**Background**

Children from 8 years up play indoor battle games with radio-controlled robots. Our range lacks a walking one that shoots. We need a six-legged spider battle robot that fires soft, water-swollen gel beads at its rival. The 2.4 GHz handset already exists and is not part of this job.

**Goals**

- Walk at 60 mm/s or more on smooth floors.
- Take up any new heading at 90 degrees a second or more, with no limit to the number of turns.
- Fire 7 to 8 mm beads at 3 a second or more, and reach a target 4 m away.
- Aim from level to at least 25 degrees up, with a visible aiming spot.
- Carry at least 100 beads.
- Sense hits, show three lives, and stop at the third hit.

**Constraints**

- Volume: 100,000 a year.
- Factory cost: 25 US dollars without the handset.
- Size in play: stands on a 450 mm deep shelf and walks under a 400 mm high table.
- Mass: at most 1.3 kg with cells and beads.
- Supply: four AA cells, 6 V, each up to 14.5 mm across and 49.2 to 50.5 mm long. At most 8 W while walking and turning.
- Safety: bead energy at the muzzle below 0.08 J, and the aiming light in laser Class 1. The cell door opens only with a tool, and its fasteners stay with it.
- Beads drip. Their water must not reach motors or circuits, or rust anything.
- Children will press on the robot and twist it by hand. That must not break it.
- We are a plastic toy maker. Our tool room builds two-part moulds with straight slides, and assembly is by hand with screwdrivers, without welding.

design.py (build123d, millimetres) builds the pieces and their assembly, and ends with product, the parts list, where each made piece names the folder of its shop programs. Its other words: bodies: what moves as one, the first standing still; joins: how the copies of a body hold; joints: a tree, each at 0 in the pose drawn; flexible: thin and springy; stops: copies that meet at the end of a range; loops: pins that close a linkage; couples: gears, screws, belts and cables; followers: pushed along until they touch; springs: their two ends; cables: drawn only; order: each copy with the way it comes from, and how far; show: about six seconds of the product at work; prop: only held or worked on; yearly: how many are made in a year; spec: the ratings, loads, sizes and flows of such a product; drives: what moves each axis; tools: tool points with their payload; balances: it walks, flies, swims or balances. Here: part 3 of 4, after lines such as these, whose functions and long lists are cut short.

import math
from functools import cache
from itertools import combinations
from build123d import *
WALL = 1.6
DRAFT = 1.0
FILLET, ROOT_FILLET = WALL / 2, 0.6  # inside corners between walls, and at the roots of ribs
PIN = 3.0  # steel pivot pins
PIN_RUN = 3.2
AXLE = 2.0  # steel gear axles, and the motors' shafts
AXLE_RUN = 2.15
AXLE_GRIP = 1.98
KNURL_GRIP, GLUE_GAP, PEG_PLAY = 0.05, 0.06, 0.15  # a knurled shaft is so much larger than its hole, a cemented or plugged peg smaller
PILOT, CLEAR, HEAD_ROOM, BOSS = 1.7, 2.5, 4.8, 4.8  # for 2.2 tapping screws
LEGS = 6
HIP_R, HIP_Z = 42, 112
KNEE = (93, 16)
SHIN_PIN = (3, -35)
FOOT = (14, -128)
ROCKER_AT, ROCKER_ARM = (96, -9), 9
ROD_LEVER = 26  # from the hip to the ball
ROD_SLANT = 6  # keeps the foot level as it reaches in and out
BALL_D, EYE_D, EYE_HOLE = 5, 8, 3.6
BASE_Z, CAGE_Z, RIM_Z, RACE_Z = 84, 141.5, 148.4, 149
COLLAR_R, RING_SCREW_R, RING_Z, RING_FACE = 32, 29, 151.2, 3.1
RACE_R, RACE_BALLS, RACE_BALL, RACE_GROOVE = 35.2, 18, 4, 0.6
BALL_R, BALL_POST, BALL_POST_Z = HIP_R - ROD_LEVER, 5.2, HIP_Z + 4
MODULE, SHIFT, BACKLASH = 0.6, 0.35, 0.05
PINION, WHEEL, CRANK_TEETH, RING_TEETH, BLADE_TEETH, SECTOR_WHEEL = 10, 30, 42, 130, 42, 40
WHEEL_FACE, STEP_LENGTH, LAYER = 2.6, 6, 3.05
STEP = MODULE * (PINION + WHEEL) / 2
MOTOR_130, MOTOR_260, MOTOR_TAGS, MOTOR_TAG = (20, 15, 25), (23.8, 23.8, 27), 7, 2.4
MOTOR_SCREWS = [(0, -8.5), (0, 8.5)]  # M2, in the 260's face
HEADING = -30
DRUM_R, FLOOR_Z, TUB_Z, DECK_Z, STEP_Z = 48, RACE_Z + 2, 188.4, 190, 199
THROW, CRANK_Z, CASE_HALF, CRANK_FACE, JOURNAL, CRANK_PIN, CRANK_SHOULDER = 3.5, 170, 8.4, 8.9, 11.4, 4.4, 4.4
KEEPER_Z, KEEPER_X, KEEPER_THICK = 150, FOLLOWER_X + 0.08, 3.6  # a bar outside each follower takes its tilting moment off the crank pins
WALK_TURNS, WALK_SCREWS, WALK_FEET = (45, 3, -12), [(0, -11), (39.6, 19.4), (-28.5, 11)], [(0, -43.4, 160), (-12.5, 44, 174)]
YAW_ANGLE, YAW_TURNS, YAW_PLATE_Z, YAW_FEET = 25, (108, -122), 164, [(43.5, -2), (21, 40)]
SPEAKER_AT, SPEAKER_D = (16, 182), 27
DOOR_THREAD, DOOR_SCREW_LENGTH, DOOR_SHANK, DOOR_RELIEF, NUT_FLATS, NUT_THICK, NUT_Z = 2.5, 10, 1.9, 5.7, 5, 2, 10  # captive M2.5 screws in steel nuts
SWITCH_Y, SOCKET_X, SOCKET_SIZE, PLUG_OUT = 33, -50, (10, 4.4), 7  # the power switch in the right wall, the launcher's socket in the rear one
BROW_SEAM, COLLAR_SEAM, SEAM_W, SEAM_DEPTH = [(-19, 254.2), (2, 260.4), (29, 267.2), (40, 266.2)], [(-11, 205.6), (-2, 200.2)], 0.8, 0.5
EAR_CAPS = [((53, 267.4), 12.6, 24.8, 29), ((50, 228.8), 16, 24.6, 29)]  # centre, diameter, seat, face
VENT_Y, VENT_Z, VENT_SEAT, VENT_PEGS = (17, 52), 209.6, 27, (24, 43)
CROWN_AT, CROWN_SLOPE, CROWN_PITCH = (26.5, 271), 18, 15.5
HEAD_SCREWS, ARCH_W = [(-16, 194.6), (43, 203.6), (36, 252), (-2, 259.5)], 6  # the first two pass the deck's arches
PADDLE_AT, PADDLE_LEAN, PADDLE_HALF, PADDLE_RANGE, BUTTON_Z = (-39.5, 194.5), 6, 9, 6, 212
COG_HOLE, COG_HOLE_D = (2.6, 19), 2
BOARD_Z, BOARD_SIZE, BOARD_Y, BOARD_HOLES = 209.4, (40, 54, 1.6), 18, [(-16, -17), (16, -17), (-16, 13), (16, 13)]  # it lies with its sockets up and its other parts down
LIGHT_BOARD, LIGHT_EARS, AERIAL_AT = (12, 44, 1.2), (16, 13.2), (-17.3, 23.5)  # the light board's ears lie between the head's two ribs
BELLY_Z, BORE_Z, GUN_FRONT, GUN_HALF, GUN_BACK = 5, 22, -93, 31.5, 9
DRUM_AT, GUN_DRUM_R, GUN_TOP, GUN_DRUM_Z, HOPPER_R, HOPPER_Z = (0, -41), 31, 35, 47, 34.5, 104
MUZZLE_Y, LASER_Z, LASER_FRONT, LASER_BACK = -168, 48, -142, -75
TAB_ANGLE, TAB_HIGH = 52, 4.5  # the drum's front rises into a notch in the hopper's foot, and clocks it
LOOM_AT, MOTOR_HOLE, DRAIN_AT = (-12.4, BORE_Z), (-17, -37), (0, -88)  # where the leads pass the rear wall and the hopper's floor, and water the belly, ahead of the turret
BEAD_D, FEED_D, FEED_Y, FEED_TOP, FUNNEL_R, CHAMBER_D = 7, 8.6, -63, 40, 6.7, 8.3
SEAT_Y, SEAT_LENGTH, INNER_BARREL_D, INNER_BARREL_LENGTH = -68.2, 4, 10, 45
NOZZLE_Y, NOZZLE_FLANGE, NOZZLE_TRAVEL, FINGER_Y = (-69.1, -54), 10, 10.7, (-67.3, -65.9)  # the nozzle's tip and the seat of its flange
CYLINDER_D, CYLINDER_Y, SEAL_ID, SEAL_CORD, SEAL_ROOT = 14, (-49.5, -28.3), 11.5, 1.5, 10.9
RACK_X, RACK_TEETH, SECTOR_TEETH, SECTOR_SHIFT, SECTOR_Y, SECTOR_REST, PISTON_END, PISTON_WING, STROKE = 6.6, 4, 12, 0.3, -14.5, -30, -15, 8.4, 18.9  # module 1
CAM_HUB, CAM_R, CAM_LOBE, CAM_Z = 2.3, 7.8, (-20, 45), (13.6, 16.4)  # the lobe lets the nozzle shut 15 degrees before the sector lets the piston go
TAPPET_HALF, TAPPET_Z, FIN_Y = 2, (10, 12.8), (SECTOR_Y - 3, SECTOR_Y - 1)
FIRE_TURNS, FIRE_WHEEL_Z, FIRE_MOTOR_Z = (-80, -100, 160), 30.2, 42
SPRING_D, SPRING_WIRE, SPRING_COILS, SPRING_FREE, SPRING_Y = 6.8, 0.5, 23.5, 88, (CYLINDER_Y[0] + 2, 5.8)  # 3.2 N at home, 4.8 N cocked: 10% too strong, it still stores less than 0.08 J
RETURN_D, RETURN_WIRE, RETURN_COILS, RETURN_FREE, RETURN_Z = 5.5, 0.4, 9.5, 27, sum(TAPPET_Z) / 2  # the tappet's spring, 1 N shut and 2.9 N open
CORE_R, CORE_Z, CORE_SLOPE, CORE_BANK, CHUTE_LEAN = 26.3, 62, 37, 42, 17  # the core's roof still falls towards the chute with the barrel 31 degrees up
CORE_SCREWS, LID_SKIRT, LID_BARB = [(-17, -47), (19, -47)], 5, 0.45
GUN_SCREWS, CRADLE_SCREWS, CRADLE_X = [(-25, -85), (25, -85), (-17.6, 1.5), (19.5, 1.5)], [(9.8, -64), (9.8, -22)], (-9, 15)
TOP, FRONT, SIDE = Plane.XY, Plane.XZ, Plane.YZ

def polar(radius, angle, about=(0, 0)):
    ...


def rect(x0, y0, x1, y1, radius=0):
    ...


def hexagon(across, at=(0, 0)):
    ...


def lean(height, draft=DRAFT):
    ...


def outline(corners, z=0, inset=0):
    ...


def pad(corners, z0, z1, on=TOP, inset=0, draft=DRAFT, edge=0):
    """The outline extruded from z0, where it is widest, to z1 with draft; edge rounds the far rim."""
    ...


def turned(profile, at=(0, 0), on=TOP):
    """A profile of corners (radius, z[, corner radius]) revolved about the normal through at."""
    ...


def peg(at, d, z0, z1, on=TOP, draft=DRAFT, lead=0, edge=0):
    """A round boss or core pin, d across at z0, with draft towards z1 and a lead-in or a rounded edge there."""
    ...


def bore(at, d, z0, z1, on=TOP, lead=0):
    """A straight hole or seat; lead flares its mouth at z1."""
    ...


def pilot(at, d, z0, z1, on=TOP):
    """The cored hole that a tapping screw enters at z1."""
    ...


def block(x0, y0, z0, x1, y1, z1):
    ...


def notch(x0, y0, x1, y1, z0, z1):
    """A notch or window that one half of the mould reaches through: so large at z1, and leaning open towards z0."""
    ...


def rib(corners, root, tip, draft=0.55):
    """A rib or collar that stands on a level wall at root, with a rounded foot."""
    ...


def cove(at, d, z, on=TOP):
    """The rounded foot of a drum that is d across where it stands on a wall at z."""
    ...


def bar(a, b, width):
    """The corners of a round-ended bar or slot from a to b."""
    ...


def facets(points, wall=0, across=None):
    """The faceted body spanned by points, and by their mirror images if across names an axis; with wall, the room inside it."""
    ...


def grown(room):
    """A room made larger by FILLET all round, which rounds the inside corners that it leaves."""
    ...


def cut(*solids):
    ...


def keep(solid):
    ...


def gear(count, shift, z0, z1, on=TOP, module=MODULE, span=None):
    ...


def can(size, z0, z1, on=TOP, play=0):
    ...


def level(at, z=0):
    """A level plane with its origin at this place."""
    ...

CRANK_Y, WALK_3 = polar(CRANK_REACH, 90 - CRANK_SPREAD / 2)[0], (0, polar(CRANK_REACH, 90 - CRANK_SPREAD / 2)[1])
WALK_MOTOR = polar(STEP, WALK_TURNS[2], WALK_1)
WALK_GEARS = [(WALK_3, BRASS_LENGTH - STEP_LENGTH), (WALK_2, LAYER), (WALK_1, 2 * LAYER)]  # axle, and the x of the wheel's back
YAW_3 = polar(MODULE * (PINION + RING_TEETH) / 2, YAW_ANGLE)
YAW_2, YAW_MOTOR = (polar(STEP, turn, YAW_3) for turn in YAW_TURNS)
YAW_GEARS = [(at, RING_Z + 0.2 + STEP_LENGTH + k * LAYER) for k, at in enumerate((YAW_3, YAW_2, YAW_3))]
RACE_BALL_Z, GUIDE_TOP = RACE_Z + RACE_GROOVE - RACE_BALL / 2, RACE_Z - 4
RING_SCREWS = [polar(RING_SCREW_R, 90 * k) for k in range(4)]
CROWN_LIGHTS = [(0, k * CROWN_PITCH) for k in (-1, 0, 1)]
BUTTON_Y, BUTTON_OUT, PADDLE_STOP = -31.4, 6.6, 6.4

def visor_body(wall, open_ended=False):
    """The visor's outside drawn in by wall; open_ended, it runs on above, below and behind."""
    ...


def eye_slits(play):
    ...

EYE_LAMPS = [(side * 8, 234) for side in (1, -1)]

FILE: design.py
def make_eye_lens():
    with BuildPart() as lens:
        add(visor_body(WALL + 0.05))
        add([slit & visor_body(0.2) for slit in eye_slits(0.1)])
        keep(pad(rect(-30, 223, 30, 244), 2.6, 40, FRONT))
        cut(visor_body(2 * WALL, True))
        add([peg(at, 5.8, 22, 5, FRONT) & visor_body(WALL + 0.8) for at in EYE_LAMPS])
        cut(*[bore(at, 3.1, 10.4, 5, FRONT) for at in EYE_LAMPS])
    return lens.part


def make_crown_lens():
    with BuildPart() as lens:
        add(pad(bar((0, -CROWN_PITCH), (0, CROWN_PITCH), 8), 0, 1.3))
        for at in CROWN_LIGHTS:
            top = 7.4 - 0.6 * abs(at[1]) / CROWN_PITCH
            add(turned([(0, 1), (2.55, 1), (2.45, top, 1.8), (0, top)], at))
            cut(peg(at, 2.4, 0, top - 1.6))
    return lens.part


def ear_cap(d, seat, face):
    high = face - seat
    with BuildPart() as cap:
        add(turned([(0, high - 1.5), (d / 2 - 1.5, high - 1.5), (d / 2 - 1.35, 0), (d / 2, 0), (d / 2 - 0.2, high, 0.6), (d / 2 - 1.8, high), (d / 2 - 2, high - 0.5), (2, high - 0.5), (1.6, high + 0.3), (0, high + 0.3)]))
        add([peg((0, 0), 3.4, high - 1, 0), peg((0, 0), 3, 0, -2.6, draft=0, lead=0.3)])
        for k in range(6):
            add(pad(rect(1.4, -0.5, d / 2 - 1.6, 0.5), high - 0.8, high - 0.1, Plane.XY.rotated((0, 0, 60 * k))))
    return cap.part


def make_upper_ear_cap():
    return ear_cap(*EAR_CAPS[0][1:])


def make_lower_ear_cap():
    return ear_cap(*EAR_CAPS[1][1:])


@cache
def vent_corners():
    front, rear = VENT_Y
    return [(front - 15, 3, -3), (front - 13, 2, 1), (front, 11.4, -3), (front + 2, 4.2, 6), (rear - 1, 4.2, 6), (rear + 0.6, 11.4, -3), (front, 9.6, 2.4), (rear, 9.6, 2.4)]


def vent_room():
    return facets([(x, y, -8 if z < 0 else z) for x, y, z in vent_corners()], WALL + 0.6, "y")


def make_vent_left():
    """x runs back along the head, z out from it."""
    front, body = VENT_Y[0], vent_corners()
    with BuildPart() as vent:
        add(facets(body, across="y"))
        cut(vent_room(), block(-10, -20, -10, 60, 20, 0))
        for x in (front + 9, front + 18, front + 27):
            cut(pad(rect(x - 1.1, -14, x + 1.1, 14), 7, 0.8, draft=2) - facets(body, 0.9, "y"))
        cut(*[pad(bar((front - 10.5, 1.3 * k), (front, 3.6 * k), 0.7), 7, 0.8) - facets(body, SEAM_DEPTH, "y") for k in (-1, 0, 1)])
        for x in VENT_PEGS:
            add([peg((x, 0), 3.4, 4.6, 0), peg((x, 0), 3, 0, -2.8, draft=0, lead=0.3)])
    return vent.part


def make_vent_right():
    """A driver reaches the head's rear screw through it."""
    y, z = HEAD_SCREWS[1]
    with BuildPart() as vent:
        add(make_vent_left())
        cut(peg((y, VENT_Z - z), HEAD_ROOM + 0.6, 7, -1))
    return vent.part


def make_jaw_strip():
    with BuildPart() as strip:
        add(pad([(-14.5, -1.4), (-13, -2.5), (13, -2.5), (14.5, -1.4), (14.5, 1.4), (13, 2.5), (-13, 2.5), (-14.5, 1.4)], 0, 1.4, draft=12))
    return strip.part


def make_hit_paddle():
    """About its pivot, upright, with its face towards -y."""
    top, w, tipped = 54, PADDLE_HALF, math.radians(PADDLE_LEAN)
    toe = (DECK_Z - PADDLE_AT[1] + 3.6 * math.sin(tipped)) / math.cos(tipped)
    shape = [(-4.9, -3.4), (4.9, -3.4), (4.9, 9), (w - 1, 11), (w, 28), (w, top - 2), (w - 1.4, top), (w - 2.8, top - 2.4), (2.8 - w, top - 2.4), (1.4 - w, top), (-w, top - 2), (-w, 28), (1 - w, 11), (-4.9, 9)]
    cog = [(-5.2, 1.8), (-4.6, 4.6), (-3, 5.2), (-2.4, 7.8), (0, 8.4), (2.8, 8.2), (3.4, 6), (5.6, 5.6), (6.2, 2.8), (7.6, 2.2)]
    lobes = [(y, 19 + z) for y, z in cog] + [(y, 19 - z) for y, z in reversed(cog)]
    with BuildPart() as paddle:
        add([pad(shape, 0, 1.6, FRONT), pad(shape, 0, -1.2, FRONT)])
        for side in (1, -1):
            add(pad([(side * x, z) for x, z in ((w - 3.4, 11), (w - 1.3, 11.4), (w - 0.2, 28), (w - 0.2, top - 2.2), (w - 1.4, top - 0.6), (w - 2.6, top - 2.6), (w - 2.6, 28))], 1, 4.2, FRONT, draft=4))
            add([pad(lobes, -20, 20, SIDE, draft=0) & pad(rect(side * (w - 1.4), 0, side * (w + 1.2), 40), 0, reach, FRONT) for reach in (9, -9)])
        cut(bore(COG_HOLE, COG_HOLE_D, -w - 2, w + 2, SIDE))
        add(pad(rect(-4.6, toe - 0.02, 4.6, 3.6), 1, 3.6, FRONT))
        add([peg((0, 0), PIN, 0, side * 6.9, SIDE, 0, 0.3) for side in (1, -1)])
        add(peg((0, 17.8), 3.6, 0, -3.15, FRONT))
        # A stop that takes a push off the switch
        add(pad(rect(-3.1, 12.6, 3.1, 14.8), 0, -PADDLE_STOP, FRONT))
        cut(pad([(-4, 32), (-2.4, 21), (2.4, 21), (4, 32)], -2, 2, FRONT, draft=0), peg((0, 42), 9.4, 1.6, 1.1, FRONT, 10))
    return paddle.part


def board_edge(width, length, ears=None):
    """A board's corners; ears: the width over its two ears, and their length."""
    side = [(width / 2, length / 2, 2)]
    if ears:
        side = [(ears[0] / 2, ears[1] / 2, 1), (width / 2, ears[1] / 2, 0.5), *side]
    side = [(x, -y, radius) for x, y, radius in reversed(side)] + side
    return side + [(-x, -y, radius) for x, y, radius in side]


def bare_board(width, length, thickness, holes=(), ears=None):
    with BuildPart() as board:
        with BuildSketch():
            add(Face(outline(board_edge(width, length, ears))))
            for at in holes:
                with Locations(at):
                    Circle(1.25, mode=Mode.SUBTRACT)
        extrude(amount=thickness)
    return board.part


def make_main_board():
    return bare_board(*BOARD_SIZE, BOARD_HOLES)


def make_light_board():
    return bare_board(*LIGHT_BOARD, ears=LIGHT_EARS)


# ---- Launcher
SECTOR_AT = (RACK_X + SECTOR_TEETH / 2 + SECTOR_SHIFT, SECTOR_Y)
FIRE_2 = polar(MODULE * (PINION + SECTOR_WHEEL) / 2, FIRE_TURNS[0], SECTOR_AT)
FIRE_1 = polar(STEP, FIRE_TURNS[1], FIRE_2)
FIRE_MOTOR = polar(STEP, FIRE_TURNS[2], FIRE_1)
FIRE_GEARS = [(FIRE_2, FIRE_WHEEL_Z + LAYER), (FIRE_1, FIRE_WHEEL_Z + 2 * LAYER)]
SECTOR_FOOT = BORE_Z - 2.4
FIRE_AXLES = [(SECTOR_AT, CAM_Z[0], FIRE_WHEEL_Z), *[(at, back - STEP_LENGTH, back) for at, back in FIRE_GEARS]]
GUN_BLOCKS = [(rect(-GUN_HALF, GUN_FRONT, GUN_HALF, -56, 4), GUN_TOP), (rect(-25, -30, 27.5, GUN_BACK, 4), 41.5)]
BORE = Plane((0, 0, BORE_Z), (1, 0, 0), (0, 1, 0))
HOPPER_EDGE = [(*polar(HOPPER_R / math.cos(math.pi / 12), 15 + 30 * k, DRUM_AT), 9) for k in range(12)]
HOPPER_FLARE = math.degrees(math.atan2(HOPPER_R - GUN_DRUM_R + 0.6, HOPPER_Z - GUN_DRUM_Z))
HOPPER_FOOT = lean(HOPPER_Z - GUN_DRUM_Z, HOPPER_FLARE)
LASER_FOOT = rect(-4, -84, 4, -77)
LOOM_GRIP = 1.9  # the shells pinch two layers of leads
LID_SEAT = HOPPER_R - WALL - 0.1
SADDLE_Y, CHUTE_Y = (-84, CYLINDER_Y[0] + 2), FEED_Y + FUNNEL_R

BREECH_R, FEED_OUTSIDE = INNER_BARREL_D / 2 + 1.5, FEED_D + 3.2


def barrel_notch(side):
    return bore((0, 0), 17.2, GUN_FRONT - 3, GUN_FRONT + 3, BORE) & notch(-10, GUN_FRONT - 1, 10, GUN_FRONT + 4, BORE_Z, BORE_Z + side * 10)


def gun_shell(side):
    """The launcher's upper (1) or lower (-1) shell, with the saddles and guides for what lies on the bore."""
    ends = [high if side > 0 else BELLY_Z for high in (*(top for _, top in GUN_BLOCKS), GUN_DRUM_Z)]
    with BuildPart() as shell:
        for wall, mode in ((0, Mode.ADD), (WALL, Mode.SUBTRACT)):
            add([pad(edge, BORE_Z, end - side * wall, inset=wall, edge=FILLET if wall else 1.5) for (edge, _), end in zip(GUN_BLOCKS, ends)], mode=mode)
            add(peg(DRUM_AT, 2 * (GUN_DRUM_R - wall) + 0.6, BORE_Z, ends[2] - side * wall, edge=wall / 2), mode=mode)
            for edge, top in GUN_BLOCKS if side > 0 and not wall else ():
                add(cove(DRUM_AT, 2 * (GUN_DRUM_R - lean(top - BORE_Z)) + 0.6, top) & pad(edge, top - 1, top + 2, inset=2))
        for y, end, radius in zip(SADDLE_Y, ends[::2], (BREECH_R + 0.1, CYLINDER_D / 2 + 1.85)):
            add(rib(rect(-11, y - 0.9, 3 if side > 0 and y > -60 else 11, y + 0.9), end - side * WALL, BORE_Z))
            cut(bore((0, 0), 2 * radius, y - 1.5, y + 1.5, BORE))
        # A grooved rail guides the piston's wing, and takes the rack's side thrust
        rail = rib(rect(-PISTON_WING - 1.5, CYLINDER_Y[1] + 2, 1.1 - PISTON_WING, GUN_BACK - 1), ends[2] - side * WALL, BORE_Z) - block(-PISTON_WING - 0.12, -40, BORE_Z - 1.1, 0, 20, BORE_Z + 1.1)
        add([rail & pad(GUN_BLOCKS[1][0], BORE_Z, ends[1] - side), rail & peg(DRUM_AT, 2 * GUN_DRUM_R - 1, BORE_Z, ends[2])])
        if side > 0:
            narrower = lean(ends[2] - ends[1], 0.55)
            add(rib(rect(narrower - PISTON_WING - 1.5, DRUM_AT[1] + GUN_DRUM_R - 1.5, 1.1 - narrower - PISTON_WING, GUN_BACK - 1.6), ends[1] - WALL, ends[1] - 2 * WALL))
        add(pad(rect(-6.5, SPRING_Y[1] - 1.9, 6.5, SPRING_Y[1] - 0.1), ends[1] - side, BORE_Z, draft=0.55))
        cut(bore((0, 0), SPRING_D + 0.8, SPRING_Y[1] - 3, SPRING_Y[1], BORE), barrel_notch(side), pad(rect(LOOM_AT[0] - 1.3, GUN_BACK - 3, LOOM_AT[0] + 1.3, GUN_BACK + 1), BORE_Z, BORE_Z + side * LOOM_GRIP / 2))
    return shell.part


def make_launcher_bottom():
    floor = BELLY_Z + WALL
    with BuildPart() as shell:
        add(gun_shell(-1))
        add([peg(at, HEAD_ROOM + 3, floor - 0.5, BORE_Z, draft=0.55) for at in GUN_SCREWS])
        cut(*[peg(at, HEAD_ROOM + 0.3, BELLY_Z, BORE_Z - WALL, draft=0.55) for at in GUN_SCREWS], *[bore(at, CLEAR, BORE_Z - 2, BORE_Z) for at in GUN_SCREWS])
        # The tappet slides in two notches, and its spring passes the rear rib
        add(pad(rect(-4.6, -25, 4.6, -23.2), floor - 0.5, TAPPET_Z[1]))
        cut(pad(rect(-TAPPET_HALF - 0.25, SADDLE_Y[1] - 2, TAPPET_HALF + 0.25, -22), TAPPET_Z[1] + 2, TAPPET_Z[0] - 0.1), peg(DRAIN_AT, 3, floor, BELLY_Z))
        cut(pad(rect(-RETURN_D / 2 - 0.6, SPRING_Y[1] - 3, RETURN_D / 2 + 0.6, SPRING_Y[1] + 0.5), BORE_Z, floor))
        add([peg(at, BOSS + 0.2, floor - 0.5, floor + 5.6) for at in CRADLE_SCREWS])
        cut(*[pilot(at, PILOT, floor + 6, BELLY_Z) for at in CRADLE_SCREWS])
        for at, foot, _ in FIRE_AXLES:
            add(peg(at, 4.3 + 2 * lean(foot - floor, 0.55), floor - 0.5, foot - 0.1, draft=0.55))
            cut(bore(at, AXLE_GRIP, foot - 6.5, foot - 0.1, lead=0.2), peg(at, 2.4, BELLY_Z, foot - 7.6, draft=0.55))
    return shell.part


def hopper_notch(play):
    return pad([DRUM_AT, *[polar(70, way * TAB_ANGLE - 90, DRUM_AT) for way in (-1, 1)]], GUN_DRUM_Z, GUN_DRUM_Z + TAB_HIGH + play, inset=-play)


def make_launcher_top():
    feed, seat = (0, FEED_Y), level(FIRE_MOTOR)
    with BuildPart() as shell:
        add(gun_shell(1))
        add(pad(HOPPER_EDGE, GUN_DRUM_Z - 0.5, GUN_DRUM_Z + 2.8, inset=HOPPER_FOOT + WALL + GLUE_GAP, draft=0))
        cut(bore(DRUM_AT, 54.6, GUN_DRUM_Z, GUN_DRUM_Z + 3), hopper_notch(GLUE_GAP))
        tab = peg(DRUM_AT, 2 * GUN_DRUM_R + 0.6, BORE_Z, GUN_DRUM_Z + TAB_HIGH) & hopper_notch(0)
        add(tab - pad(HOPPER_EDGE, GUN_DRUM_Z + TAB_HIGH, GUN_DRUM_Z, inset=HOPPER_FOOT + WALL))
        add(pad(rect(-7, GUN_FRONT + 1.8, 7, LASER_FOOT[0][1] - 1.8, 1), GUN_TOP - 0.5, GUN_TOP + 1.3))
        # The funnel ends in a socket over the breech's feed tube
        socket, throat = FEED_OUTSIDE / 2 + 0.15, FEED_D / 2
        add(turned([(0, FEED_TOP - 2), (socket + 1.2, FEED_TOP - 2), (FUNNEL_R + 1.5, GUN_DRUM_Z - 1), (0, GUN_DRUM_Z - 1)], feed) & peg(DRUM_AT, 2 * GUN_DRUM_R - 1, BORE_Z, GUN_DRUM_Z))
        add(pad(rect(-5.5, -75, 5.5, FEED_Y), GUN_DRUM_Z - 1, FEED_TOP - 2) & peg(DRUM_AT, 2 * GUN_DRUM_R - 1, BORE_Z, GUN_DRUM_Z))
        cut(turned([(0, FEED_TOP - 2), (socket + 0.4, FEED_TOP - 2), (socket, FEED_TOP - 1.4), (socket, FEED_TOP + 0.1), (throat, FEED_TOP + 0.1), (throat, FEED_TOP + 0.8), (FUNNEL_R, GUN_DRUM_Z),
                    (FUNNEL_R + 0.1, GUN_DRUM_Z + 3), (0, GUN_DRUM_Z + 3)], feed))
        add(rib(rect(-12.2, -10.8, 12.2, 9.7, 5), GUN_DRUM_Z - WALL, FIRE_MOTOR_Z - WALL, DRAFT).translate((*FIRE_MOTOR, 0)))
        # Collars keep the beads' water from the motor and its leads
        add([rib(rect(-12.2, -9.7, 12.2, 9.7, 5), GUN_DRUM_Z, GUN_DRUM_Z + 5, DRAFT).translate((*FIRE_MOTOR, 0)), peg(MOTOR_HOLE, 6.6, GUN_DRUM_Z, GUN_DRUM_Z + 4), cove(MOTOR_HOLE, 6.6, GUN_DRUM_Z)])
        cut(*[bore(at, CLEAR, GUN_DRUM_Z - WALL, GUN_DRUM_Z) for at in CORE_SCREWS])
        for at, _, back in FIRE_AXLES:
            add(peg(at, 4.8, GUN_DRUM_Z - 1, back + 0.1) & (peg(DRUM_AT, 2 * GUN_DRUM_R - 1, BORE_Z, GUN_DRUM_Z) + pad(GUN_BLOCKS[1][0], BORE_Z, GUN_BLOCKS[1][1] - 0.5)))
            cut(bore(at, AXLE + 0.05, back + 5.6, back + 0.1, lead=0.2))
        cut(can(MOTOR_130, FIRE_MOTOR_Z, FIRE_MOTOR_Z + 3, seat, -0.04), pad(rect(-10.3, -7.8, 10.3, 7.8, 3.6), GUN_DRUM_Z + 5, FIRE_MOTOR_Z + 3, seat), bore(FIRE_MOTOR, 8, FIRE_MOTOR_Z - 2, FIRE_MOTOR_Z))
        for at in GUN_SCREWS:
            top = GUN_BLOCKS[at[1] > -50][1] - 1.2
            add(peg(at, BOSS + 0.3, top, BORE_Z, draft=0.55))
            cut(pilot(at, PILOT, top, BORE_Z))
        cut(pad(LASER_FOOT, GUN_TOP - WALL - 0.1, GUN_TOP, inset=-0.05, draft=0), peg(MOTOR_HOLE, 4, GUN_DRUM_Z + 4, GUN_DRUM_Z - 2))
    return shell.part


def make_cradle():
    left, right = CRADLE_X
    profile = [(-72, BELLY_Z), (-72, -4), (-56, -4), (-44, 0.4), (-7, 0.4), (-2.6, -3.4, 3), (3.4, -3.4, 3.3), (3.6, BELLY_Z)]
    with BuildPart() as cradle:
        add(pad(rect(left, -72, right, 3.6), BELLY_Z, -4, draft=0.55))
        keep(pad([(y + math.copysign(0.3, y + 30) * (z == BELLY_Z or y == -72), z, *r) for y, z, *r in profile], left - 1, right + 1, SIDE, draft=0))
        cut(pad(rect(left + 2.2, -70.4, right - 2.2, 2), BELLY_Z, -4) & pad([(-72, 6), (-72, -2.4), (-56.3, -2.4), (-44.3, 2), (-5, 2), (-1.6, -2), (3, -2), (3, 6)], left, right, SIDE, draft=0))
        add([peg(at, HEAD_ROOM + 2.6, foot, BELLY_Z) for at, foot in zip(CRADLE_SCREWS, (-3, 1.4))])
        cut(*[peg(at, HEAD_ROOM + 0.1, -4, BELLY_Z - WALL) for at in CRADLE_SCREWS], *[bore(at, CLEAR, 3, BELLY_Z) for at in CRADLE_SCREWS])
        cut(bore((0, 0), PIN_RUN, left - 1, right + 1, SIDE))
    return cradle.part


def barrel_cores():
    """The bore from the muzzle, and from behind the seat that centres and stops the inner barrel."""
    stop, seat = GUN_FRONT - SEAT_Y + SEAT_LENGTH + INNER_BARREL_LENGTH + 0.05, INNER_BARREL_D / 2 + 0.1
    front = [(0, stop), (FEED_D / 2, stop), (FEED_D / 2, stop + WALL), (7.1, stop + WALL), (7.1 + lean(70), stop + WALL + 70), (0, stop + WALL + 70)]
    rear = [(0, stop), (seat, stop), (seat, stop - 2.4), (6.6, stop - 4.4), (7, -3.9), (7, -30), (0, -30)]
    return turned(front), turned(rear)


def make_barrel():
    """Along z, from the launcher's front face forwards."""
    length = GUN_FRONT - MUZZLE_Y
    ribs = [p for k in range(14) for z in [28.5 + 3.1 * k] for p in ((9.8, z), (9.2, z + 0.35), (9.2, z + 1.05), (9.8, z + 1.4))]
    with BuildPart() as barrel:
        add(turned([(0, -3.9), (7, -3.9), (10.3, -3.5), (10.3, -2.2), (8.5, -1.9), (8.5, 0), (10.4, 0.3), (10.4, 15, 2), (9.2, 18.5), (9.2, 20.5), (8.7, 21), (8.7, 22), (9.8, 22.6), (9.8, 24.6), (9, 25.2), (9, 26.2), (9.8, 26.8), *ribs,
                    (9.8, length - 0.3, 0.6), (7, length), (0, length)]))
        cut(*barrel_cores(), pad([(0, length - 35), (2.9, length - 24, 8), (1.6, length - 10, 1.2), (-1.6, length - 10, 1.2), (-2.9, length - 24, 8)], -12, 12, SIDE, draft=0))
    return barrel.part


def breech_cores():
    """The cylinder with the seat of the nozzle's flange; the chamber with the seat of the inner barrel."""
    (front, rear), wide, flange = CYLINDER_Y, CYLINDER_D / 2, NOZZLE_FLANGE / 2 + 0.3
    mouth = wide + lean(rear - front, 0.55)
    cylinder = [(0, NOZZLE_Y[1]), (flange, NOZZLE_Y[1]), (flange + 0.1, front), (wide, front), (mouth, rear - 0.8), (mouth + 0.45, rear), (mouth + 0.45, rear + 20), (0, rear + 20)]
    tube, end = INNER_BARREL_D / 2 - KNURL_GRIP / 2, SADDLE_Y[0] - 2.6
    chamber = [(0, NOZZLE_Y[1]), (CHAMBER_D / 2 - 0.02, NOZZLE_Y[1]), (CHAMBER_D / 2 + 0.11, SEAT_Y), (tube, SEAT_Y), (tube, SEAT_Y - SEAT_LENGTH - 3), (tube + 0.12, end + 0.4), (tube + 0.5, end), (tube + 0.5, -120), (0, -120)]
    return turned(cylinder, on=BORE), turned(chamber, on=BORE)


def piston_core():
    """The spring's pocket."""
    return peg((0, 0), SPRING_D + 0.4, SPRING_Y[0], 5, BORE, -0.55)


def make_breech():
    (front, rear), wide, feed = CYLINDER_Y, CYLINDER_D / 2, (0, FEED_Y)
    with BuildPart() as breech:
        add(turned([(0, SADDLE_Y[0] - 2.6), (BREECH_R, SADDLE_Y[0] - 2.6), (BREECH_R, front - 2), (wide + 1.75, front - 1.9), (wide + 1.75, rear), (0, rear)], on=BORE))
        add(peg(feed, FEED_OUTSIDE, FEED_TOP, BORE_Z, draft=-0.55))
        add([bore((0, 0), 2 * BREECH_R + 2.6, SADDLE_Y[0] + way * 1.1, SADDLE_Y[0] + way * 2.6, BORE) for way in (1, -1)])
        cut(*breech_cores(), peg(feed, FEED_D, BORE_Z, FEED_TOP, draft=-0.55))
        # The tappet's finger comes through a slot, which drains the chamber too
        cut(pad(rect(-1.35, FINGER_Y[0] - 0.3, 1.35, FINGER_Y[1] + NOZZLE_TRAVEL), BORE_Z - 3, BORE_Z - BREECH_R - 1, draft=-0.55))
    return breech.part


def make_bead_seat():
    """Its soft cone seals on the nozzle's tip, and its lip holds the bead."""
    outside = INNER_BARREL_D / 2
    with BuildPart() as seat:
        add(turned([(CHAMBER_D / 2, 0), (outside - 0.03, 0), (outside, SEAT_LENGTH - 1), (outside - 0.02, SEAT_LENGTH), (BEAD_D / 2, SEAT_LENGTH), (BEAD_D / 2 - 0.15, SEAT_LENGTH - 1)]))
    return seat.part


def make_inner_barrel():
    with BuildPart() as tube:
        add(turned(rect(BEAD_D / 2, 0, INNER_BARREL_D / 2, INNER_BARREL_LENGTH)))
    return tube.part


def nozzle_core():
    tip, seat = NOZZLE_Y
    return turned([(0, seat + 1), (2, seat + 1), (2.12, tip + 1), (3.1, tip), (3.1, tip - 20), (0, tip - 20)], on=BORE)


def make_nozzle():
    """Shut, it has pushed one bead into the seat; its tip and its flange then keep the air from the feed."""
    (tip, seat), outside, groove = NOZZLE_Y, CHAMBER_D / 2 - 0.12, (FINGER_Y[0] - 0.1, FINGER_Y[1] + 0.1)
    with BuildPart() as nozzle:
        add(turned([(0, tip), (outside - 0.08, tip), (outside, tip + 0.5), (outside, groove[0]), (3, groove[0]), (3, groove[1]), (outside, groove[1]), (outside, seat), (NOZZLE_FLANGE / 2, seat),
                    (NOZZLE_FLANGE / 2, seat + 1), (0, seat + 1)], on=BORE))
        cut(nozzle_core())
    return nozzle.part


def make_tappet():
    """A finger in the nozzle's groove, a bar under the cylinder, and a fin for the cam."""
    (low, high), (front, rear), reach = TAPPET_Z, FINGER_Y, SECTOR_AT[0] - CAM_HUB - 0.2
    shape = [(front, low), (FIN_Y[1], low), (FIN_Y[1], high), (rear + 3, high), (rear + 0.6, BORE_Z - BREECH_R - 0.3), (front, BORE_Z - BREECH_R - 0.3)]
    fin = [(-3, low - 1.6), (3, low - 1.6), (reach, CAM_Z[0] - 0.4), (reach, CAM_Z[1] - 0.4), (0, CAM_Z[1] - 0.3), (-3, CAM_Z[1] - 0.4)]
    with BuildPart() as tappet:
        add(pad(shape, -TAPPET_HALF, TAPPET_HALF, SIDE, draft=0))
        add(block(-1.1, front, high, 1.1, rear, BORE_Z - 3.1))
        add(pad([(-3.5, FIN_Y[0]), (0, FIN_Y[0] - 0.1), (reach, FIN_Y[0]), (reach, FIN_Y[1] - 0.1), (0, FIN_Y[1]), (-3.5, FIN_Y[1])], 5, BORE_Z, draft=0) & pad(fin, 5, 25, FRONT, draft=0))
        add(peg((0, BORE_Z - RETURN_Z), RETURN_D - 1.6, FIN_Y[1] - 0.5, FIN_Y[1] + 5, BORE, lead=0.6))
    return tappet.part


def make_piston():
    """The O-ring floats in its groove; only the air's pressure presses it on the cylinder."""
    face, wide, slant = CYLINDER_Y[0], CYLINDER_D / 2 - 0.15, math.tan(math.radians(20))
    groove = (face + 1.1, face + 1.5 + SEAL_CORD)
    flank = lambda y, way, x: (x, y + way * (math.pi / 4 - 0.06 - (x - RACK_X) * slant))
    rack = [p for k in range(RACK_TEETH) for y in [SECTOR_Y - 2.6 - (RACK_TEETH - 1 - k) * math.pi] for p in (flank(y, -1, RACK_X - 1.25), flank(y, -1, RACK_X + 1), flank(y, 1, RACK_X + 1), flank(y, 1, RACK_X - 1.25))]
    with BuildPart() as piston:
        add(turned([(0, face), (wide - 0.3, face), (wide, face + 0.3), (wide, groove[0]), (SEAL_ROOT / 2, groove[0]), (SEAL_ROOT / 2, groove[1]), (wide, groove[1]), (wide, groove[1] + 1.3), (5.1, groove[1] + 1.9),
                    (5.1, PISTON_END), (0, PISTON_END)], on=BORE))
        add(pad([(3, rack[0][1]), *rack, (3, rack[-1][1])], BORE_Z - 2.4, BORE_Z + 2.4, draft=0))
        add(pad(rect(-PISTON_WING, CYLINDER_Y[1] + 2, -4.5, PISTON_END), BORE_Z - 1, BORE_Z + 1, draft=0))
        cut(piston_core())
    return piston.part


def make_spring_guide():
    """Stands on the belly against the rear wall, with a pin for each spring."""
    with BuildPart() as guide:
        add(pad(rect(-6, BELLY_Z + WALL + 0.1 - BORE_Z, 6, 6, 1), 0, 1.5))
        foot = BELLY_Z + WALL - BORE_Z
        cut(pad([(-1, -0.1), (foot + FILLET, 0.15), (foot, 0.15 + FILLET), (foot, -0.1)], -7, 7, SIDE, draft=0))
        add([turned([(0, 1), (2.5, 1), (2.3, 23), (1.6, 24.5), (0, 24.5)]), peg((0, RETURN_Z - BORE_Z), RETURN_D - 1.6, 1, 6.5, lead=0.6)])
        cut(peg((0, 0), 2.4, 0, 22, draft=0.55))
    return guide.part


def make_tappet_spring():
    with BuildPart() as spring:
        add(turned(rect(RETURN_D / 2 - RETURN_WIRE, 0, RETURN_D / 2, SPRING_Y[1] - FIN_Y[1])))
    return spring.part


def make_piston_spring():
    with BuildPart() as spring:
        add(turned(rect(SPRING_D / 2 - SPRING_WIRE, 0, SPRING_D / 2, SPRING_Y[1] - SPRING_Y[0])))
    return spring.part


def make_sector_gear():
    low = SECTOR_FOOT - FIRE_WHEEL_Z
    with BuildPart() as sector:
        add(gear(SECTOR_WHEEL, -SHIFT, -WHEEL_FACE, 0))
        add(gear(SECTOR_TEETH, SECTOR_SHIFT, low, -WHEEL_FACE, module=1, span=(0, RACK_TEETH - 1)))
        cut(turned([(2.1, low), (3.7, low), (3.6, -WHEEL_FACE), (2.2, -WHEEL_FACE)]), peg((0, 0), AXLE_RUN - 0.05, low, 0, draft=-0.55))
        # A web across the recess keys the feed cam
        add(pad(rect(-4, -0.6, -1.8, 0.6), -WHEEL_FACE, low, draft=0.55))
    return sector.part


def make_feed_cam():
    """Its slit collar goes into the sector gear's recess."""
    (low, high), (first, last) = CAM_Z, CAM_LOBE
    with BuildPart() as cam:
        add(bore((0, 0), 2 * CAM_R, low, high) & pad([(0, 0), polar(12, first), polar(12, last)], low, high, draft=0))
        add([bore((0, 0), 2 * CAM_HUB, low, high), turned([(0, high), (3.58, high), (3.55, SECTOR_FOOT + 2.6), (3.3, SECTOR_FOOT + 3), (0, SECTOR_FOOT + 3)])])
        cut(bore((0, 0), 4.4, SECTOR_FOOT, SECTOR_FOOT + 3), block(-5, -0.6, SECTOR_FOOT, 0, 0.6, SECTOR_FOOT + 3), bore((0, 0), AXLE_RUN, SECTOR_FOOT, low, lead=0.2))
    return cam.part


@cache
def make_laser_housing_left():
    body = [(x, y + math.copysign(0.02 * x, -100 - y), LASER_Z + z) for y in (LASER_FRONT + 13, LASER_BACK - 5) for x, z in ((0, 9.2), (4.4, 9), (8, 5.6), (8, -6), (5, -9.2), (0, -9.4))]
    axis = Plane((0, 0, LASER_Z), (1, 0, 0), (0, 1, 0))
    (_, y0), (half, y1) = LASER_FOOT[0][:2], LASER_FOOT[2][:2]
    with BuildPart() as housing:
        add(facets(body, across="x"))
        add(turned([(0, LASER_FRONT), (8.6, LASER_FRONT + 0.2, 0.8), (8.6, LASER_FRONT + 8), (7.8, LASER_FRONT + 8.4), (7.8, LASER_FRONT + 9.4), (8.9, LASER_FRONT + 9.8), (8.9, LASER_FRONT + 14), (0, LASER_FRONT + 14)], on=axis))
        add(pad(rect(y0 - 1.6, GUN_TOP, LASER_BACK, LASER_Z + 8, 1), 0, 9.4, SIDE))
        add([pad(rect(y0 - 16, GUN_TOP + 1.4, y0, LASER_Z - 8), 0, 3, SIDE), pad(rect(y0, GUN_TOP - WALL, y1, GUN_TOP + 1), 0, half, SIDE)])
        add([pad(rect(y0 - 0.6, GUN_TOP + 6.4, y0 + 1.6, LASER_Z + 7), 8, 9.9, SIDE), peg((y0 + 1.2, GUN_TOP + 3.6), 3, 8, 10, SIDE, lead=0.3)])
        cut(grown(facets(body, WALL + FILLET, "x")), pad(rect(y0, GUN_TOP + WALL, LASER_BACK - WALL, LASER_Z + 6.4, FILLET + 0.2), 0, 7.8, SIDE, edge=FILLET), pad(rect(y0 + 1.5, GUN_TOP - 2, y1 - 1.5, GUN_TOP + 3), 0, half - 1.5, SIDE))
        cut(turned([(0, LASER_FRONT - 1), (2, LASER_FRONT - 1), (2, LASER_FRONT + 1.6), (3.05, LASER_FRONT + 1.6), (3.05, LASER_FRONT + 3), (6.4, LASER_FRONT + 3.1, FILLET), (6.4, LASER_FRONT + 12, FILLET), (3.05, LASER_FRONT + 12.1),
                    (3.05, LASER_FRONT + 13.7), (2.2, LASER_FRONT + 13.7), (2.2, LASER_FRONT + 16), (0, LASER_FRONT + 16)], on=axis))
        keep(block(0, -200, 0, 20, 0, 80))
    return housing.part


def make_laser_housing_right():
    with BuildPart() as housing:
        add(make_laser_housing_left())
        mirror(about=SIDE, mode=Mode.REPLACE)
    return housing.part


def lid_windows(high=HOPPER_Z - 2.4, low=HOPPER_Z - LID_SKIRT + 0.1, start=LID_SEAT - 0.1):
    """Where the lid's rear and front barbs catch."""
    return [block(-3.4, DRUM_AT[1] + way * start, low, 3.4, DRUM_AT[1] + way * 70, high) for way in (1, -1)]


def hopper_room():
    return pad(HOPPER_EDGE, HOPPER_Z, GUN_DRUM_Z + 2.8, inset=WALL + 0.2, draft=HOPPER_FLARE)


def make_hopper():
    with BuildPart() as hopper:
        add(pad(HOPPER_EDGE, HOPPER_Z, GUN_DRUM_Z, draft=HOPPER_FLARE))
        cut(hopper_room(), pad(HOPPER_EDGE, GUN_DRUM_Z, GUN_DRUM_Z + 2.9, inset=HOPPER_FOOT + WALL, draft=0))
        cut(pad(HOPPER_EDGE, HOPPER_Z, HOPPER_Z - LID_SKIRT - 0.2, inset=HOPPER_R - LID_SEAT, draft=0.55), *lid_windows(), hopper_notch(GLUE_GAP))
    return hopper.part


def make_hopper_lid():
    with BuildPart() as lid:
        add(pad(HOPPER_EDGE, HOPPER_Z, HOPPER_Z + 2, edge=1))
        add(pad(HOPPER_EDGE, HOPPER_Z, HOPPER_Z - LID_SKIRT, inset=HOPPER_R - LID_SEAT + 0.15, draft=0.55))
        # Two barbs, and a lip for the thumb at the rear
        barb = [(-0.6, -2.5), (0, -2.5), (LID_BARB, -2.95), (LID_BARB, -3.4), (-0.15, -4.7), (-0.6, -4.7)]
        add([pad([(DRUM_AT[1] + way * (LID_SEAT + out), HOPPER_Z + z) for out, z in barb], -3, 3, SIDE, draft=0) for way in (1, -1)])
        add(pad(rect(-5, DRUM_AT[1] + HOPPER_R - 3, 5, DRUM_AT[1] + HOPPER_R + 3.5, 2), HOPPER_Z, HOPPER_Z + 1.6))
        cut(pad(HOPPER_EDGE, HOPPER_Z - LID_SKIRT, HOPPER_Z + 0.4, inset=2 * WALL, edge=FILLET))
    return lid.part


def bead_room(wall=0):
    """The trough over the core and the chute down its front, both grown by wall."""
    slope, bank, flare = (math.radians(angle) for angle in (CORE_SLOPE, CORE_BANK, CHUTE_LEAN))
    top, low, sill = HOPPER_Z + 20, CORE_Z - wall / math.cos(bank), FUNNEL_R + wall / math.cos(flare)
    rear = lambda z: CHUTE_Y + (z - CORE_Z + wall / math.cos(slope)) / math.tan(slope)
    trough = facets([((z - low) / math.tan(bank), y, z) for z in (low, top) for y in (-90, rear(z))], across="x")
    chute = facets([(sill + lean(z - GUN_DRUM_Z, CHUTE_LEAN), y, z) for z in (GUN_DRUM_Z - 1, top) for y in (-90, CHUTE_Y + wall + lean(z - GUN_DRUM_Z, 0.55))], across="x")
    return trough, chute


def make_hopper_core():
    """Covers the motor. Its roof reaches out to the hopper's wall, and leads the beads down the chute to the feed hole."""
    edge, body = [corner[:2] for corner in HOPPER_EDGE], HOPPER_R - CORE_R
    with BuildPart() as core:
        add(pad(edge, HOPPER_Z, GUN_DRUM_Z, inset=body - lean(HOPPER_Z - GUN_DRUM_Z, 0.55), draft=0.55))
        add(pad(edge, HOPPER_Z, GUN_DRUM_Z, inset=WALL + 0.8, draft=HOPPER_FLARE) & bead_room(WALL)[0])
        fillet([e for e in core.edges(Select.NEW) if e.center().Z < HOPPER_Z - 1], FILLET)
        cut(grown(pad(edge, GUN_DRUM_Z - 1, HOPPER_Z, inset=body + 1.2 + FILLET, draft=0.55) - bead_room(WALL + FILLET)))
        # A rib keeps the motor in its seat, and two posts take the screws
        x, y = FIRE_MOTOR
        add(pad(rect(x - 4, y + 2, x + 4, y + 3.8), HOPPER_Z - 20, FIRE_MOTOR_Z + MOTOR_130[2] + 2.15, draft=0.55))
        add([peg(at, BOSS - 0.2, GUN_DRUM_Z, HOPPER_Z - 20, draft=-0.55) for at in CORE_SCREWS])
        cut(*[pilot(at, PILOT, GUN_DRUM_Z + 7, GUN_DRUM_Z) for at in CORE_SCREWS], *[peg(at, 2.4, GUN_DRUM_Z + 8.2, HOPPER_Z, draft=-0.55) for at in CORE_SCREWS], *map(grown, bead_room(-FILLET)))
    return core.part


# ---- Bought parts
def make_tapping_screw(d, length, head=None):
    """A pan-head screw for plastics; head: the diameter of a flange head."""
    rim, high = head or 1.9 * d, 0.83 * d
    dome = [(rim / 2, 0), (rim / 2, 0.6), (0.9 * d, 0.6)] if head else [(rim / 2, 0)]
    with BuildPart() as screw:
        add(turned([(0, -length), (0.1 * d, -length), (d / 2, 0.8 * d - length), (d / 2, 0), *dome, (dome[-1][0], high, 0.3 * d), (0, high)]))
        cut(block(-0.5 * d, -0.12 * d, 0.4 * d, 0.5 * d, 0.12 * d, d), block(-0.12 * d, -0.5 * d, 0.4 * d, 0.12 * d, 0.5 * d, d))
    return screw.part


def make_crank_screw():
    with BuildPart() as screw:
        add(make_tapping_screw(2.6, 7 + CRANK_SHOULDER, 7).translate((0, 0, CRANK_SHOULDER)))
        add(bore((0, 0), CRANK_PIN - 0.05, 0, CRANK_SHOULDER))
    return screw.part


def make_machine_screw(d, length, relief=0):
    """A pan-head screw; relief: the length under its head that is turned down for a retaining clip."""
    shank = [(d / 2, -relief - 0.3), (DOOR_SHANK / 2, -relief), (DOOR_SHANK / 2, 0)] if relief else [(d / 2, 0)]
    with BuildPart() as screw:
        add(turned([(0, -length), (0.38 * d, -length), (d / 2, 0.12 * d - length), *shank, (d, 0), (d, 0.8 * d, 0.4 * d), (0, 0.8 * d)]))
        cut(block(-0.5 * d, -0.12 * d, 0.3 * d, 0.5 * d, 0.12 * d, d), block(-0.12 * d, -0.5 * d, 0.3 * d, 0.12 * d, 0.5 * d, d))
    return screw.part


def make_door_nut():
    with BuildPart() as nut:
        add(pad(hexagon(NUT_FLATS), 0, NUT_THICK, draft=0))
        cut(bore((0, 0), DOOR_THREAD, 0, NUT_THICK))
    return nut.part


def make_door_clip():
    with BuildPart() as clip:
        add(turned(rect(DOOR_SHANK / 2, 0, 2.25, 0.5)))
        cut(block(0, -0.82, 0, 3, 0.82, 0.5))
    return clip.part


def make_race_ball():
    with BuildPart() as ball:
        Sphere(RACE_BALL / 2)
    return ball.part


BALL_NECK, BALL_THREAD = BALL_POST_Z - HIP_Z, 4.8


def make_ball_screw():
    with BuildPart() as screw:
        add(turned([(0, -BALL_THREAD), (0.4, -BALL_THREAD), (1.1, 1 - BALL_THREAD), (1.1, 0), (1.3, 0), (1.3, BALL_NECK), (0, BALL_NECK)]))
        with Locations((0, 0, BALL_NECK)):
            Sphere(BALL_D / 2, arc_size2=55, align=None)
        cut(pad([polar(0.87, 60 * k) for k in range(6)], BALL_NECK + 0.4, BALL_NECK + 3, draft=0))
    return screw.part


def make_dowel(d, length):
    with BuildPart() as pin:
        add(turned([(0, 0), (0.4 * d, 0), (d / 2, 0.1 * d), (d / 2, length - 0.1 * d), (0.4 * d, length), (0, length)]))
    return pin.part


def make_motor(size):
    """The can, with its front face on z = 0."""
    with BuildPart() as motor:
        add([can(size, -size[2], 0), bore((0, 0), 6, 0, 1.6), bore((0, 0), 10, -size[2] - 2, -size[2])])
        add([block(x - 0.2, -1, -size[2] - MOTOR_TAG, x + 0.2, 1, -size[2]) for x in (-MOTOR_TAGS, MOTOR_TAGS)])
        cut(bore((0, 0), AXLE + 0.06, -size[2] + 2, 2), *[bore(at, 2, -3.5, 0) for at in MOTOR_SCREWS if size == MOTOR_260])
    return motor.part


def make_motor_shaft(length):
    with BuildPart() as shaft:
        add(peg((0, 0), AXLE, -22.9, length, draft=0, lead=0.2))
    return shaft.part


def make_cell():
    with BuildPart() as cell:
        add(turned([(0, 0), (7.15, 0, 0.5), (7.15, 49.1, 0.5), (2.55, 49.1), (2.55, 50.3), (0, 50.3)]))
    return cell.part


def make_speaker():
    with BuildPart() as speaker:
        add(turned([(0, 0.8), (11.8, 0.2), (12, 0), (SPEAKER_D / 2, 0), (SPEAKER_D / 2, 2.4), (7, 3), (7, 4.6), (0, 4.6)]))
    return speaker.part


def make_laser():
    with BuildPart() as laser:
        add(turned([(0, 0.6), (1.5, 0.6), (1.5, 0), (3, 0), (3, 12), (0, 12)]))
    return laser.part


def make_lamp():
    with BuildPart() as lamp:
        add([turned([(0, 0), (1.9, 0), (1.9, 1), (1.5, 1), (1.5, 5.2, 1.45), (0, 5.2)]), block(-1.5, -0.25, -4, 1.5, 0.25, 0)])
    return lamp.part


def make_aerial():
    """A quarter wave at 2.4 GHz."""
    with BuildPart() as aerial:
        add(bore((0, 0), 1, 0, 31))
    return aerial.part


def make_power_switch():
    """A slide switch whose flanges straddle the wall; its knob points along +y."""
    with BuildPart() as switch:
        add([block(-4.3, -5, -2.2, 4.3, 0.6, 2.2), block(-6, 0.05, -3.4, 6, 0.65, 2.2), block(-5.4, -2.4, -2.2, 5.4, -1.85, 2.2), block(-2.6, -7, -0.2, 2.6, -5, 0.2)])
        cut(block(-2.05, -1.5, -1.05, 2.05, 1, 1.05))
    return switch.part


def make_power_knob():
    with BuildPart() as knob:
        add(block(0, -1.45, -1, 2, 4, 1))
    return knob.part


def make_launcher_socket():
    """Its flanges straddle the wall, and its mouth looks along +y; a rib keys the plug."""
    x, z = (size / 2 for size in SOCKET_SIZE)
    with BuildPart() as socket:
        add([block(-x, -7, -z, x, 0.6, z), block(-x - 1.2, 0.05, -z - 1.2, x + 1.2, 0.65, z), block(-x - 0.8, -2.4, -z, x + 0.8, -1.85, z)])
        cut(block(0.6 - x, -4.5, 0.6 - z, x - 0.6, 1, z - 0.6) - block(1.5, -5, z - 1.2, 2.5, 1, z))
    return socket.part


def make_launcher_plug():
    x, z = (size / 2 - 0.59 for size in SOCKET_SIZE)
    with BuildPart() as plug:
        add(block(-x, -4.4, -z, x, 0.65, z) - block(1.4, -5, z - 0.7, 2.6, 1, z))
        add(block(-x - 0.5, 0.65, -z - 0.6, x + 0.5, PLUG_OUT, z + 0.6))
    return plug.part


def make_hit_switch():
    with BuildPart() as switch:
        add(block(-3, -3, -5, 3, 3, 0))
        cut(bore((0, 0), 3.6, -4.2, 0))
    return switch.part


def make_hit_button():
    with BuildPart() as button:
        add(bore((0, 0), 3.5, -2.4, BUTTON_OUT))
    return button.part


def make_piston_seal():
    """Greased; the cylinder closes it in by 1 to 3% of its diameter, so it drags with under 1 N."""
    with BuildPart() as seal:
        Torus((SEAL_ID + SEAL_CORD) / 2, SEAL_CORD / 2)
    return seal.part


def make_beads():
    """The hopper's charge, in the chute and on the core's roof."""
    # All beads are one copy, and stand in columns
    radius, pitch, beads = BEAD_D / 2, BEAD_D + 0.02, []
    rest = lambda run, angle: run * math.tan(math.radians(angle)) + radius / math.cos(math.radians(angle))
    for row in range(-1, 9):
        for k in range(-5, 6):
            x, y = (k + (row + 1) % 2 / 2) * pitch, CHUTE_Y - radius - 0.2 + row * pitch * math.sqrt(0.75)
            z = CORE_Z + max(rest(y - CHUTE_Y, CORE_SLOPE), rest(abs(x), CORE_BANK))
            if row < 1:
                z = min(z, GUN_DRUM_Z + max(radius, rest(abs(x) - FUNNEL_R, 90 - CHUTE_LEAN)))
            while z < HOPPER_Z - radius:
                wall = HOPPER_R - WALL - 0.3 - lean(HOPPER_Z - z, HOPPER_FLARE) - (WALL + 0.2) * (z > HOPPER_Z - LID_SKIRT - radius)
                beads += [(x, y, z)] * (math.hypot(x, y - DRUM_AT[1]) < wall - radius)
                z += pitch
    return Compound([Solid.make_sphere(radius - 0.02).translate(at) for at in beads])


# ---- Where every copy stands, and what moves with what
PLACES, BODIES, JOINTS, LOOPS, COUPLES, JOINS, STOPS = {}, {"hub": []}, [], [], [], [], []
X, Y, Z = (1, 0, 0), (0, 1, 0), (0, 0, 1)


def place(piece, body, at):
    PLACES.setdefault(piece, []).append(at)
    BODIES.setdefault(body, []).append(name := f"{piece}-{len(PLACES[piece])}")
    return name


def spot(frame, point=(0, 0, 0)):
    return list((frame * Pos(*point)).position)


def way(frame, direction):
    return list((frame * Pos(*direction)).position - frame.position)


def back(direction):
    return tuple(-v for v in direction)


def facing(frame, point, direction, across=None):
    """A place in frame whose +z points along direction."""
    return frame * Plane(origin=point, x_dir=across, z_dir=direction).location


def joint(name, on, frame, axis, kind="hinge", **more):
    JOINTS.append({"name": name, "type": kind, "on": on, "moves": name, "at": spot(frame), "axis": way(frame, axis), **more})


def join(first, how, *others):
    JOINS.extend([first, other, how] for other in others)


def step(copies, frame, direction, travel):
    return {"put": [copies] if isinstance(copies, str) else list(copies), "from": way(frame, direction), "travel": travel}


def screws(piece, body, frame, points, direction, travel=12):
    """Places screws whose heads look along direction, and gives the step that drives them."""
    return step([place(piece, body, facing(frame, point, direction)) for point in points], frame, direction, travel)


def leg_pose(k, plate):
    """Gimbal, thigh, rod, rocker and shin of a leg whose ball sits on this plate, half way up."""
    hip = Rot(0, 0, 360 / LEGS * k) * Pos(HIP_R, 0, HIP_Z)
    ball = (hip.inverse() * plate * Pos(*polar(BALL_R, 360 / LEGS * k), HIP_Z)).position
    along, rise = polar(ROD_LEVER, ROD_SLANT)
    slide_x, slide_z = polar(along - math.sqrt(ball.length**2 - rise**2), ROD_SLANT)
    gimbal = hip * Rot(0, 0, math.degrees(math.atan2(-ball.Y, -ball.X)))
    thigh = gimbal * Rot(0, -math.degrees(math.atan2(slide_z, ROD_LEVER - slide_x)), 0)
    rock = math.asin(slide_x / ROCKER_ARM)
    line, offset = Vector(-math.sin(rock), -math.cos(rock)), Vector(ROCKER_AT) - Vector(KNEE)
    pin = offset + line * (math.sqrt(offset.dot(line) ** 2 - offset.length**2 + math.hypot(*SHIN_PIN) ** 2) - offset.dot(line))
    bend = math.degrees(math.atan2(pin.Y, pin.X) - math.atan2(SHIN_PIN[1], SHIN_PIN[0]))
    return gimbal, thigh, thigh * Pos(slide_x, 0, slide_z), thigh * Pos(ROCKER_AT[0], 0, ROCKER_AT[1]) * Rot(0, math.degrees(rock), 0), thigh * Pos(KNEE[0], 0, KNEE[1]) * Rot(0, -bend, 0)


PLATES = [Pos(*polar(shift, HEADING + 90)) for shift in (THROW, -THROW)]

POSES = [leg_pose(k, PLATES[k % 2]) for k in range(LEGS)]
HUB = Pos(0, 0, -min((pose[4] * Pos(FOOT[0] + edge, 0, FOOT[1])).position.Z for pose in POSES for edge in (-2.2, 2.2)))
TURRET = HUB * Rot(0, 0, HEADING)


def mesh(angle, count, centre, other_count, other_centre):
    """The angle at which a gear stands in mesh with one that stands at angle."""
    line = math.degrees(math.atan2(other_centre[1] - centre[1], other_centre[0] - centre[0]))
    return line + 180 + 180 / other_count - (angle - line) * count / other_count


def train(name, on, frame, gears, last, ratio, clutch=None, brass=0):
    """Step gears from the output back to the motor. last: the output's joint, copy, angle, teeth and centre. clutch: the number of the gear that can slip. brass: how many, from the output, have a brass pinion."""
    copies = []
    for k, (at, height) in enumerate(gears):
        body, angle = f"{name} gear {len(gears) - k}", mesh(*last[2:], PINION, at)
        here = frame * Pos(*at, height) * Rot(0, 0, angle)
        # A clutch's wheel slips on its pinion when the output is stopped or forced; the two turn as one body
        pieces = ("Clutch pinion", "Clutch wheel") if len(gears) - k == clutch else ("Brass pinion", "Splined wheel") if k < brass else ("Step gear",)
        parts = [place(piece, body, here) for piece in pieces]
        copies += parts
        joint(body, on, here, Z)
        COUPLES.append({"follows": body, "drive": last[0], "ratio": ratio, "between": [parts[0], last[1]]})
        last, ratio = (body, copies[-1], angle, WHEEL, at), -WHEEL / PINION
    return copies, last


def motor(name, size, on, frame, wheel, gear_piece, gear_at, ratio):
    """A motor whose front face lies on frame, with its pinion or worm pressed on: its copies, and the steps that build it."""
    body = f"{name} rotor"
    parts = [place(f"Motor {size}", on, frame), place(f"Motor {size} shaft", body, frame), place(gear_piece, body, gear_at)]
    joint(body, on, frame, Z)
    join(parts[2], "press", parts[1])
    COUPLES.append({"follows": body, "drive": wheel[0], "ratio": ratio, "between": [parts[2], wheel[1]]})
    return parts, {"group": f"{name} motor", "steps": [{"put": parts[:2]}, step(parts[2], frame, Z, 12)]}


def pinion_motor(name, size, on, frame, at, face, wheel, wheel_back):
    tip = frame * Pos(*at, wheel_back - WHEEL_FACE / 2 + 1.7) * Rot(0, 0, mesh(*wheel[2:], PINION, at)) * Rot(180, 0, 0)
    return motor(name, size, on, frame * Pos(*at, face) * Rot(180, 0, 0), wheel, "Motor pinion", tip, WHEEL / PINION)


def axle(body, frame, at, start, length=16):
    return place(f"Axle {length}", body, frame * Pos(*at, start))


# Hub and turret floor
cage, ring, tub = place("Hub cage", "hub", HUB), place("Ring gear", "hub", HUB * Pos(0, 0, RING_Z)), place("Turret tub", "yaw", TURRET)
joint("yaw", "hub", HUB * Pos(0, 0, FLOOR_Z), Z, after={"walk": 0})
balls = [place("Race ball", "hub", HUB * Pos(*polar(RACE_R, 360 / RACE_BALLS * k), RACE_BALL_Z)) for k in range(RACE_BALLS)]
ORDER = [{"put": [cage]}, step(place("Turret bush", "hub", HUB * Pos(0, 0, RACE_Z)), HUB, Z, 6), step(balls, HUB, Z, 8), step(tub, HUB, Z, 10), step(ring, HUB, Z, 45),
         screws("Screw 2.6x8", "hub", HUB, [(*at, RING_Z + 2) for at in RING_SCREWS], Z)]

# Walking drive
WALK = facing(TURRET, (0, 0, CRANK_Z), X, Y)
walk_right, walk_left = (place(f"Walk case {side}", "yaw", TURRET * Pos(0, 0, CRANK_Z)) for side in ("right", "left"))
cranks = [place("Crank gear", body, WALK * Pos(y, 0, 0)) for body, y in (("walk", -CRANK_Y), ("rear crank", CRANK_Y))]
joint("walk", "yaw", WALK * Pos(-CRANK_Y, 0, 0), Z, after={"yaw": 0})
joint("rear crank", "yaw", WALK * Pos(CRANK_Y, 0, 0), Z)
walk_gears, last = train("walk", "yaw", WALK, WALK_GEARS, ("walk", cranks[0], 0, CRANK_TEETH, (-CRANK_Y, 0)), -CRANK_TEETH / PINION, brass=2)
COUPLES.append({"follows": "rear crank", "drive": "walk gear 3", "ratio": -PINION / CRANK_TEETH, "between": [cranks[1], walk_gears[0]]})
walk_motor, group = pinion_motor("walk", 260, "yaw", WALK, WALK_MOTOR, CASE_HALF, last, WALK_GEARS[-1][1])
walk_axles = [axle("yaw", WALK, at, -CASE_HALF) for at, _ in WALK_GEARS]
join(walk_right, "press", *walk_axles)
motor_half = [{"put": [walk_left]}, step("@walk motor", WALK, Z, 22), screws("Motor screw", "yaw", WALK * Pos(*WALK_MOTOR), [(*at, CASE_HALF - WALL) for at in MOTOR_SCREWS], back(Z))]
pressed = []
for name, (pinion, wheel) in (("last walk gear", walk_gears[:2]), ("middle walk gear", walk_gears[2:4])):
    join(wheel, "press", pinion)
    pressed.append({"group": name, "steps": [{"put": [pinion]}, step(wheel, WALK, Z, 6)]})
steps = [{"put": [walk_right]}, step(walk_axles, WALK, Z, 12), step(cranks, WALK, Z, 16), *[step(g, WALK, Z, 16) for g in ("@last walk gear", "@middle walk gear", walk_gears[4])], step("@walk motor half", WALK, Z, 16),
         screws("Screw 2.2x8", "yaw", WALK, [(*at, -1.6) for at in WALK_SCREWS], back(Z))]
for name, side, entry in (("lower follower", -1, back(X)), ("upper follower", 1, back(Z))):
    pins, keeper = [WALK * Pos(y + side * THROW, 0, side * CRANK_FACE) for y in (-CRANK_Y, CRANK_Y)], facing(TURRET, (side * KEEPER_X, 0, KEEPER_Z), (side, 0, 0), Y)
    joint(name, "walk", pins[0] * Pos(0, 0, side * CRANK_SHOULDER / 2), Z)
    LOOPS.append({"between": [name, "rear crank"], "at": spot(pins[1], (0, 0, side * CRANK_SHOULDER / 2)), "axis": way(WALK, Z)})
    steps.append(step(place(name.capitalize(), name, TURRET * Pos(0, side * THROW, 0)), TURRET, entry, 65))
    steps += [screws("Crank screw", body, pin, [(0, 0, 0)], (0, 0, side)) for body, pin in zip(("walk", "rear crank"), pins)]
    steps += [step(place("Follower keeper", "yaw", keeper), keeper, Z, 8), screws("Screw 2.2x13", "yaw", keeper, [(y, 0, 2) for y in (-CRANK_Y, CRANK_Y)], Z)]
WALK_ORDER = [*pressed, group, {"group": "walk motor half", "steps": motor_half}, {"group": "walking drive", "steps": steps}, step("@walking drive", HUB, Z, 80),
              screws("Screw 2.6x8", "yaw", TURRET, [(x, y, z + 2.4) for x, y, z in WALK_FEET], Z)]

# Yaw drive
yaw_gears, last = train("yaw", "yaw", TURRET, YAW_GEARS, ("yaw", ring, -HEADING, RING_TEETH, (0, 0)), RING_TEETH / PINION, clutch=1)
yaw_motor, group = pinion_motor("yaw", 130, "yaw", TURRET, YAW_MOTOR, YAW_PLATE_Z + 2, last, YAW_GEARS[-1][1])
yaw_axles, bracket = [axle("yaw", TURRET, YAW_3, RACE_Z + 0.1, 18), axle("yaw", TURRET, YAW_2, YAW_PLATE_Z - 14)], place("Yaw bracket", "yaw", TURRET)
join(tub, "press", *yaw_axles)
join(bracket, "press", yaw_motor[0])
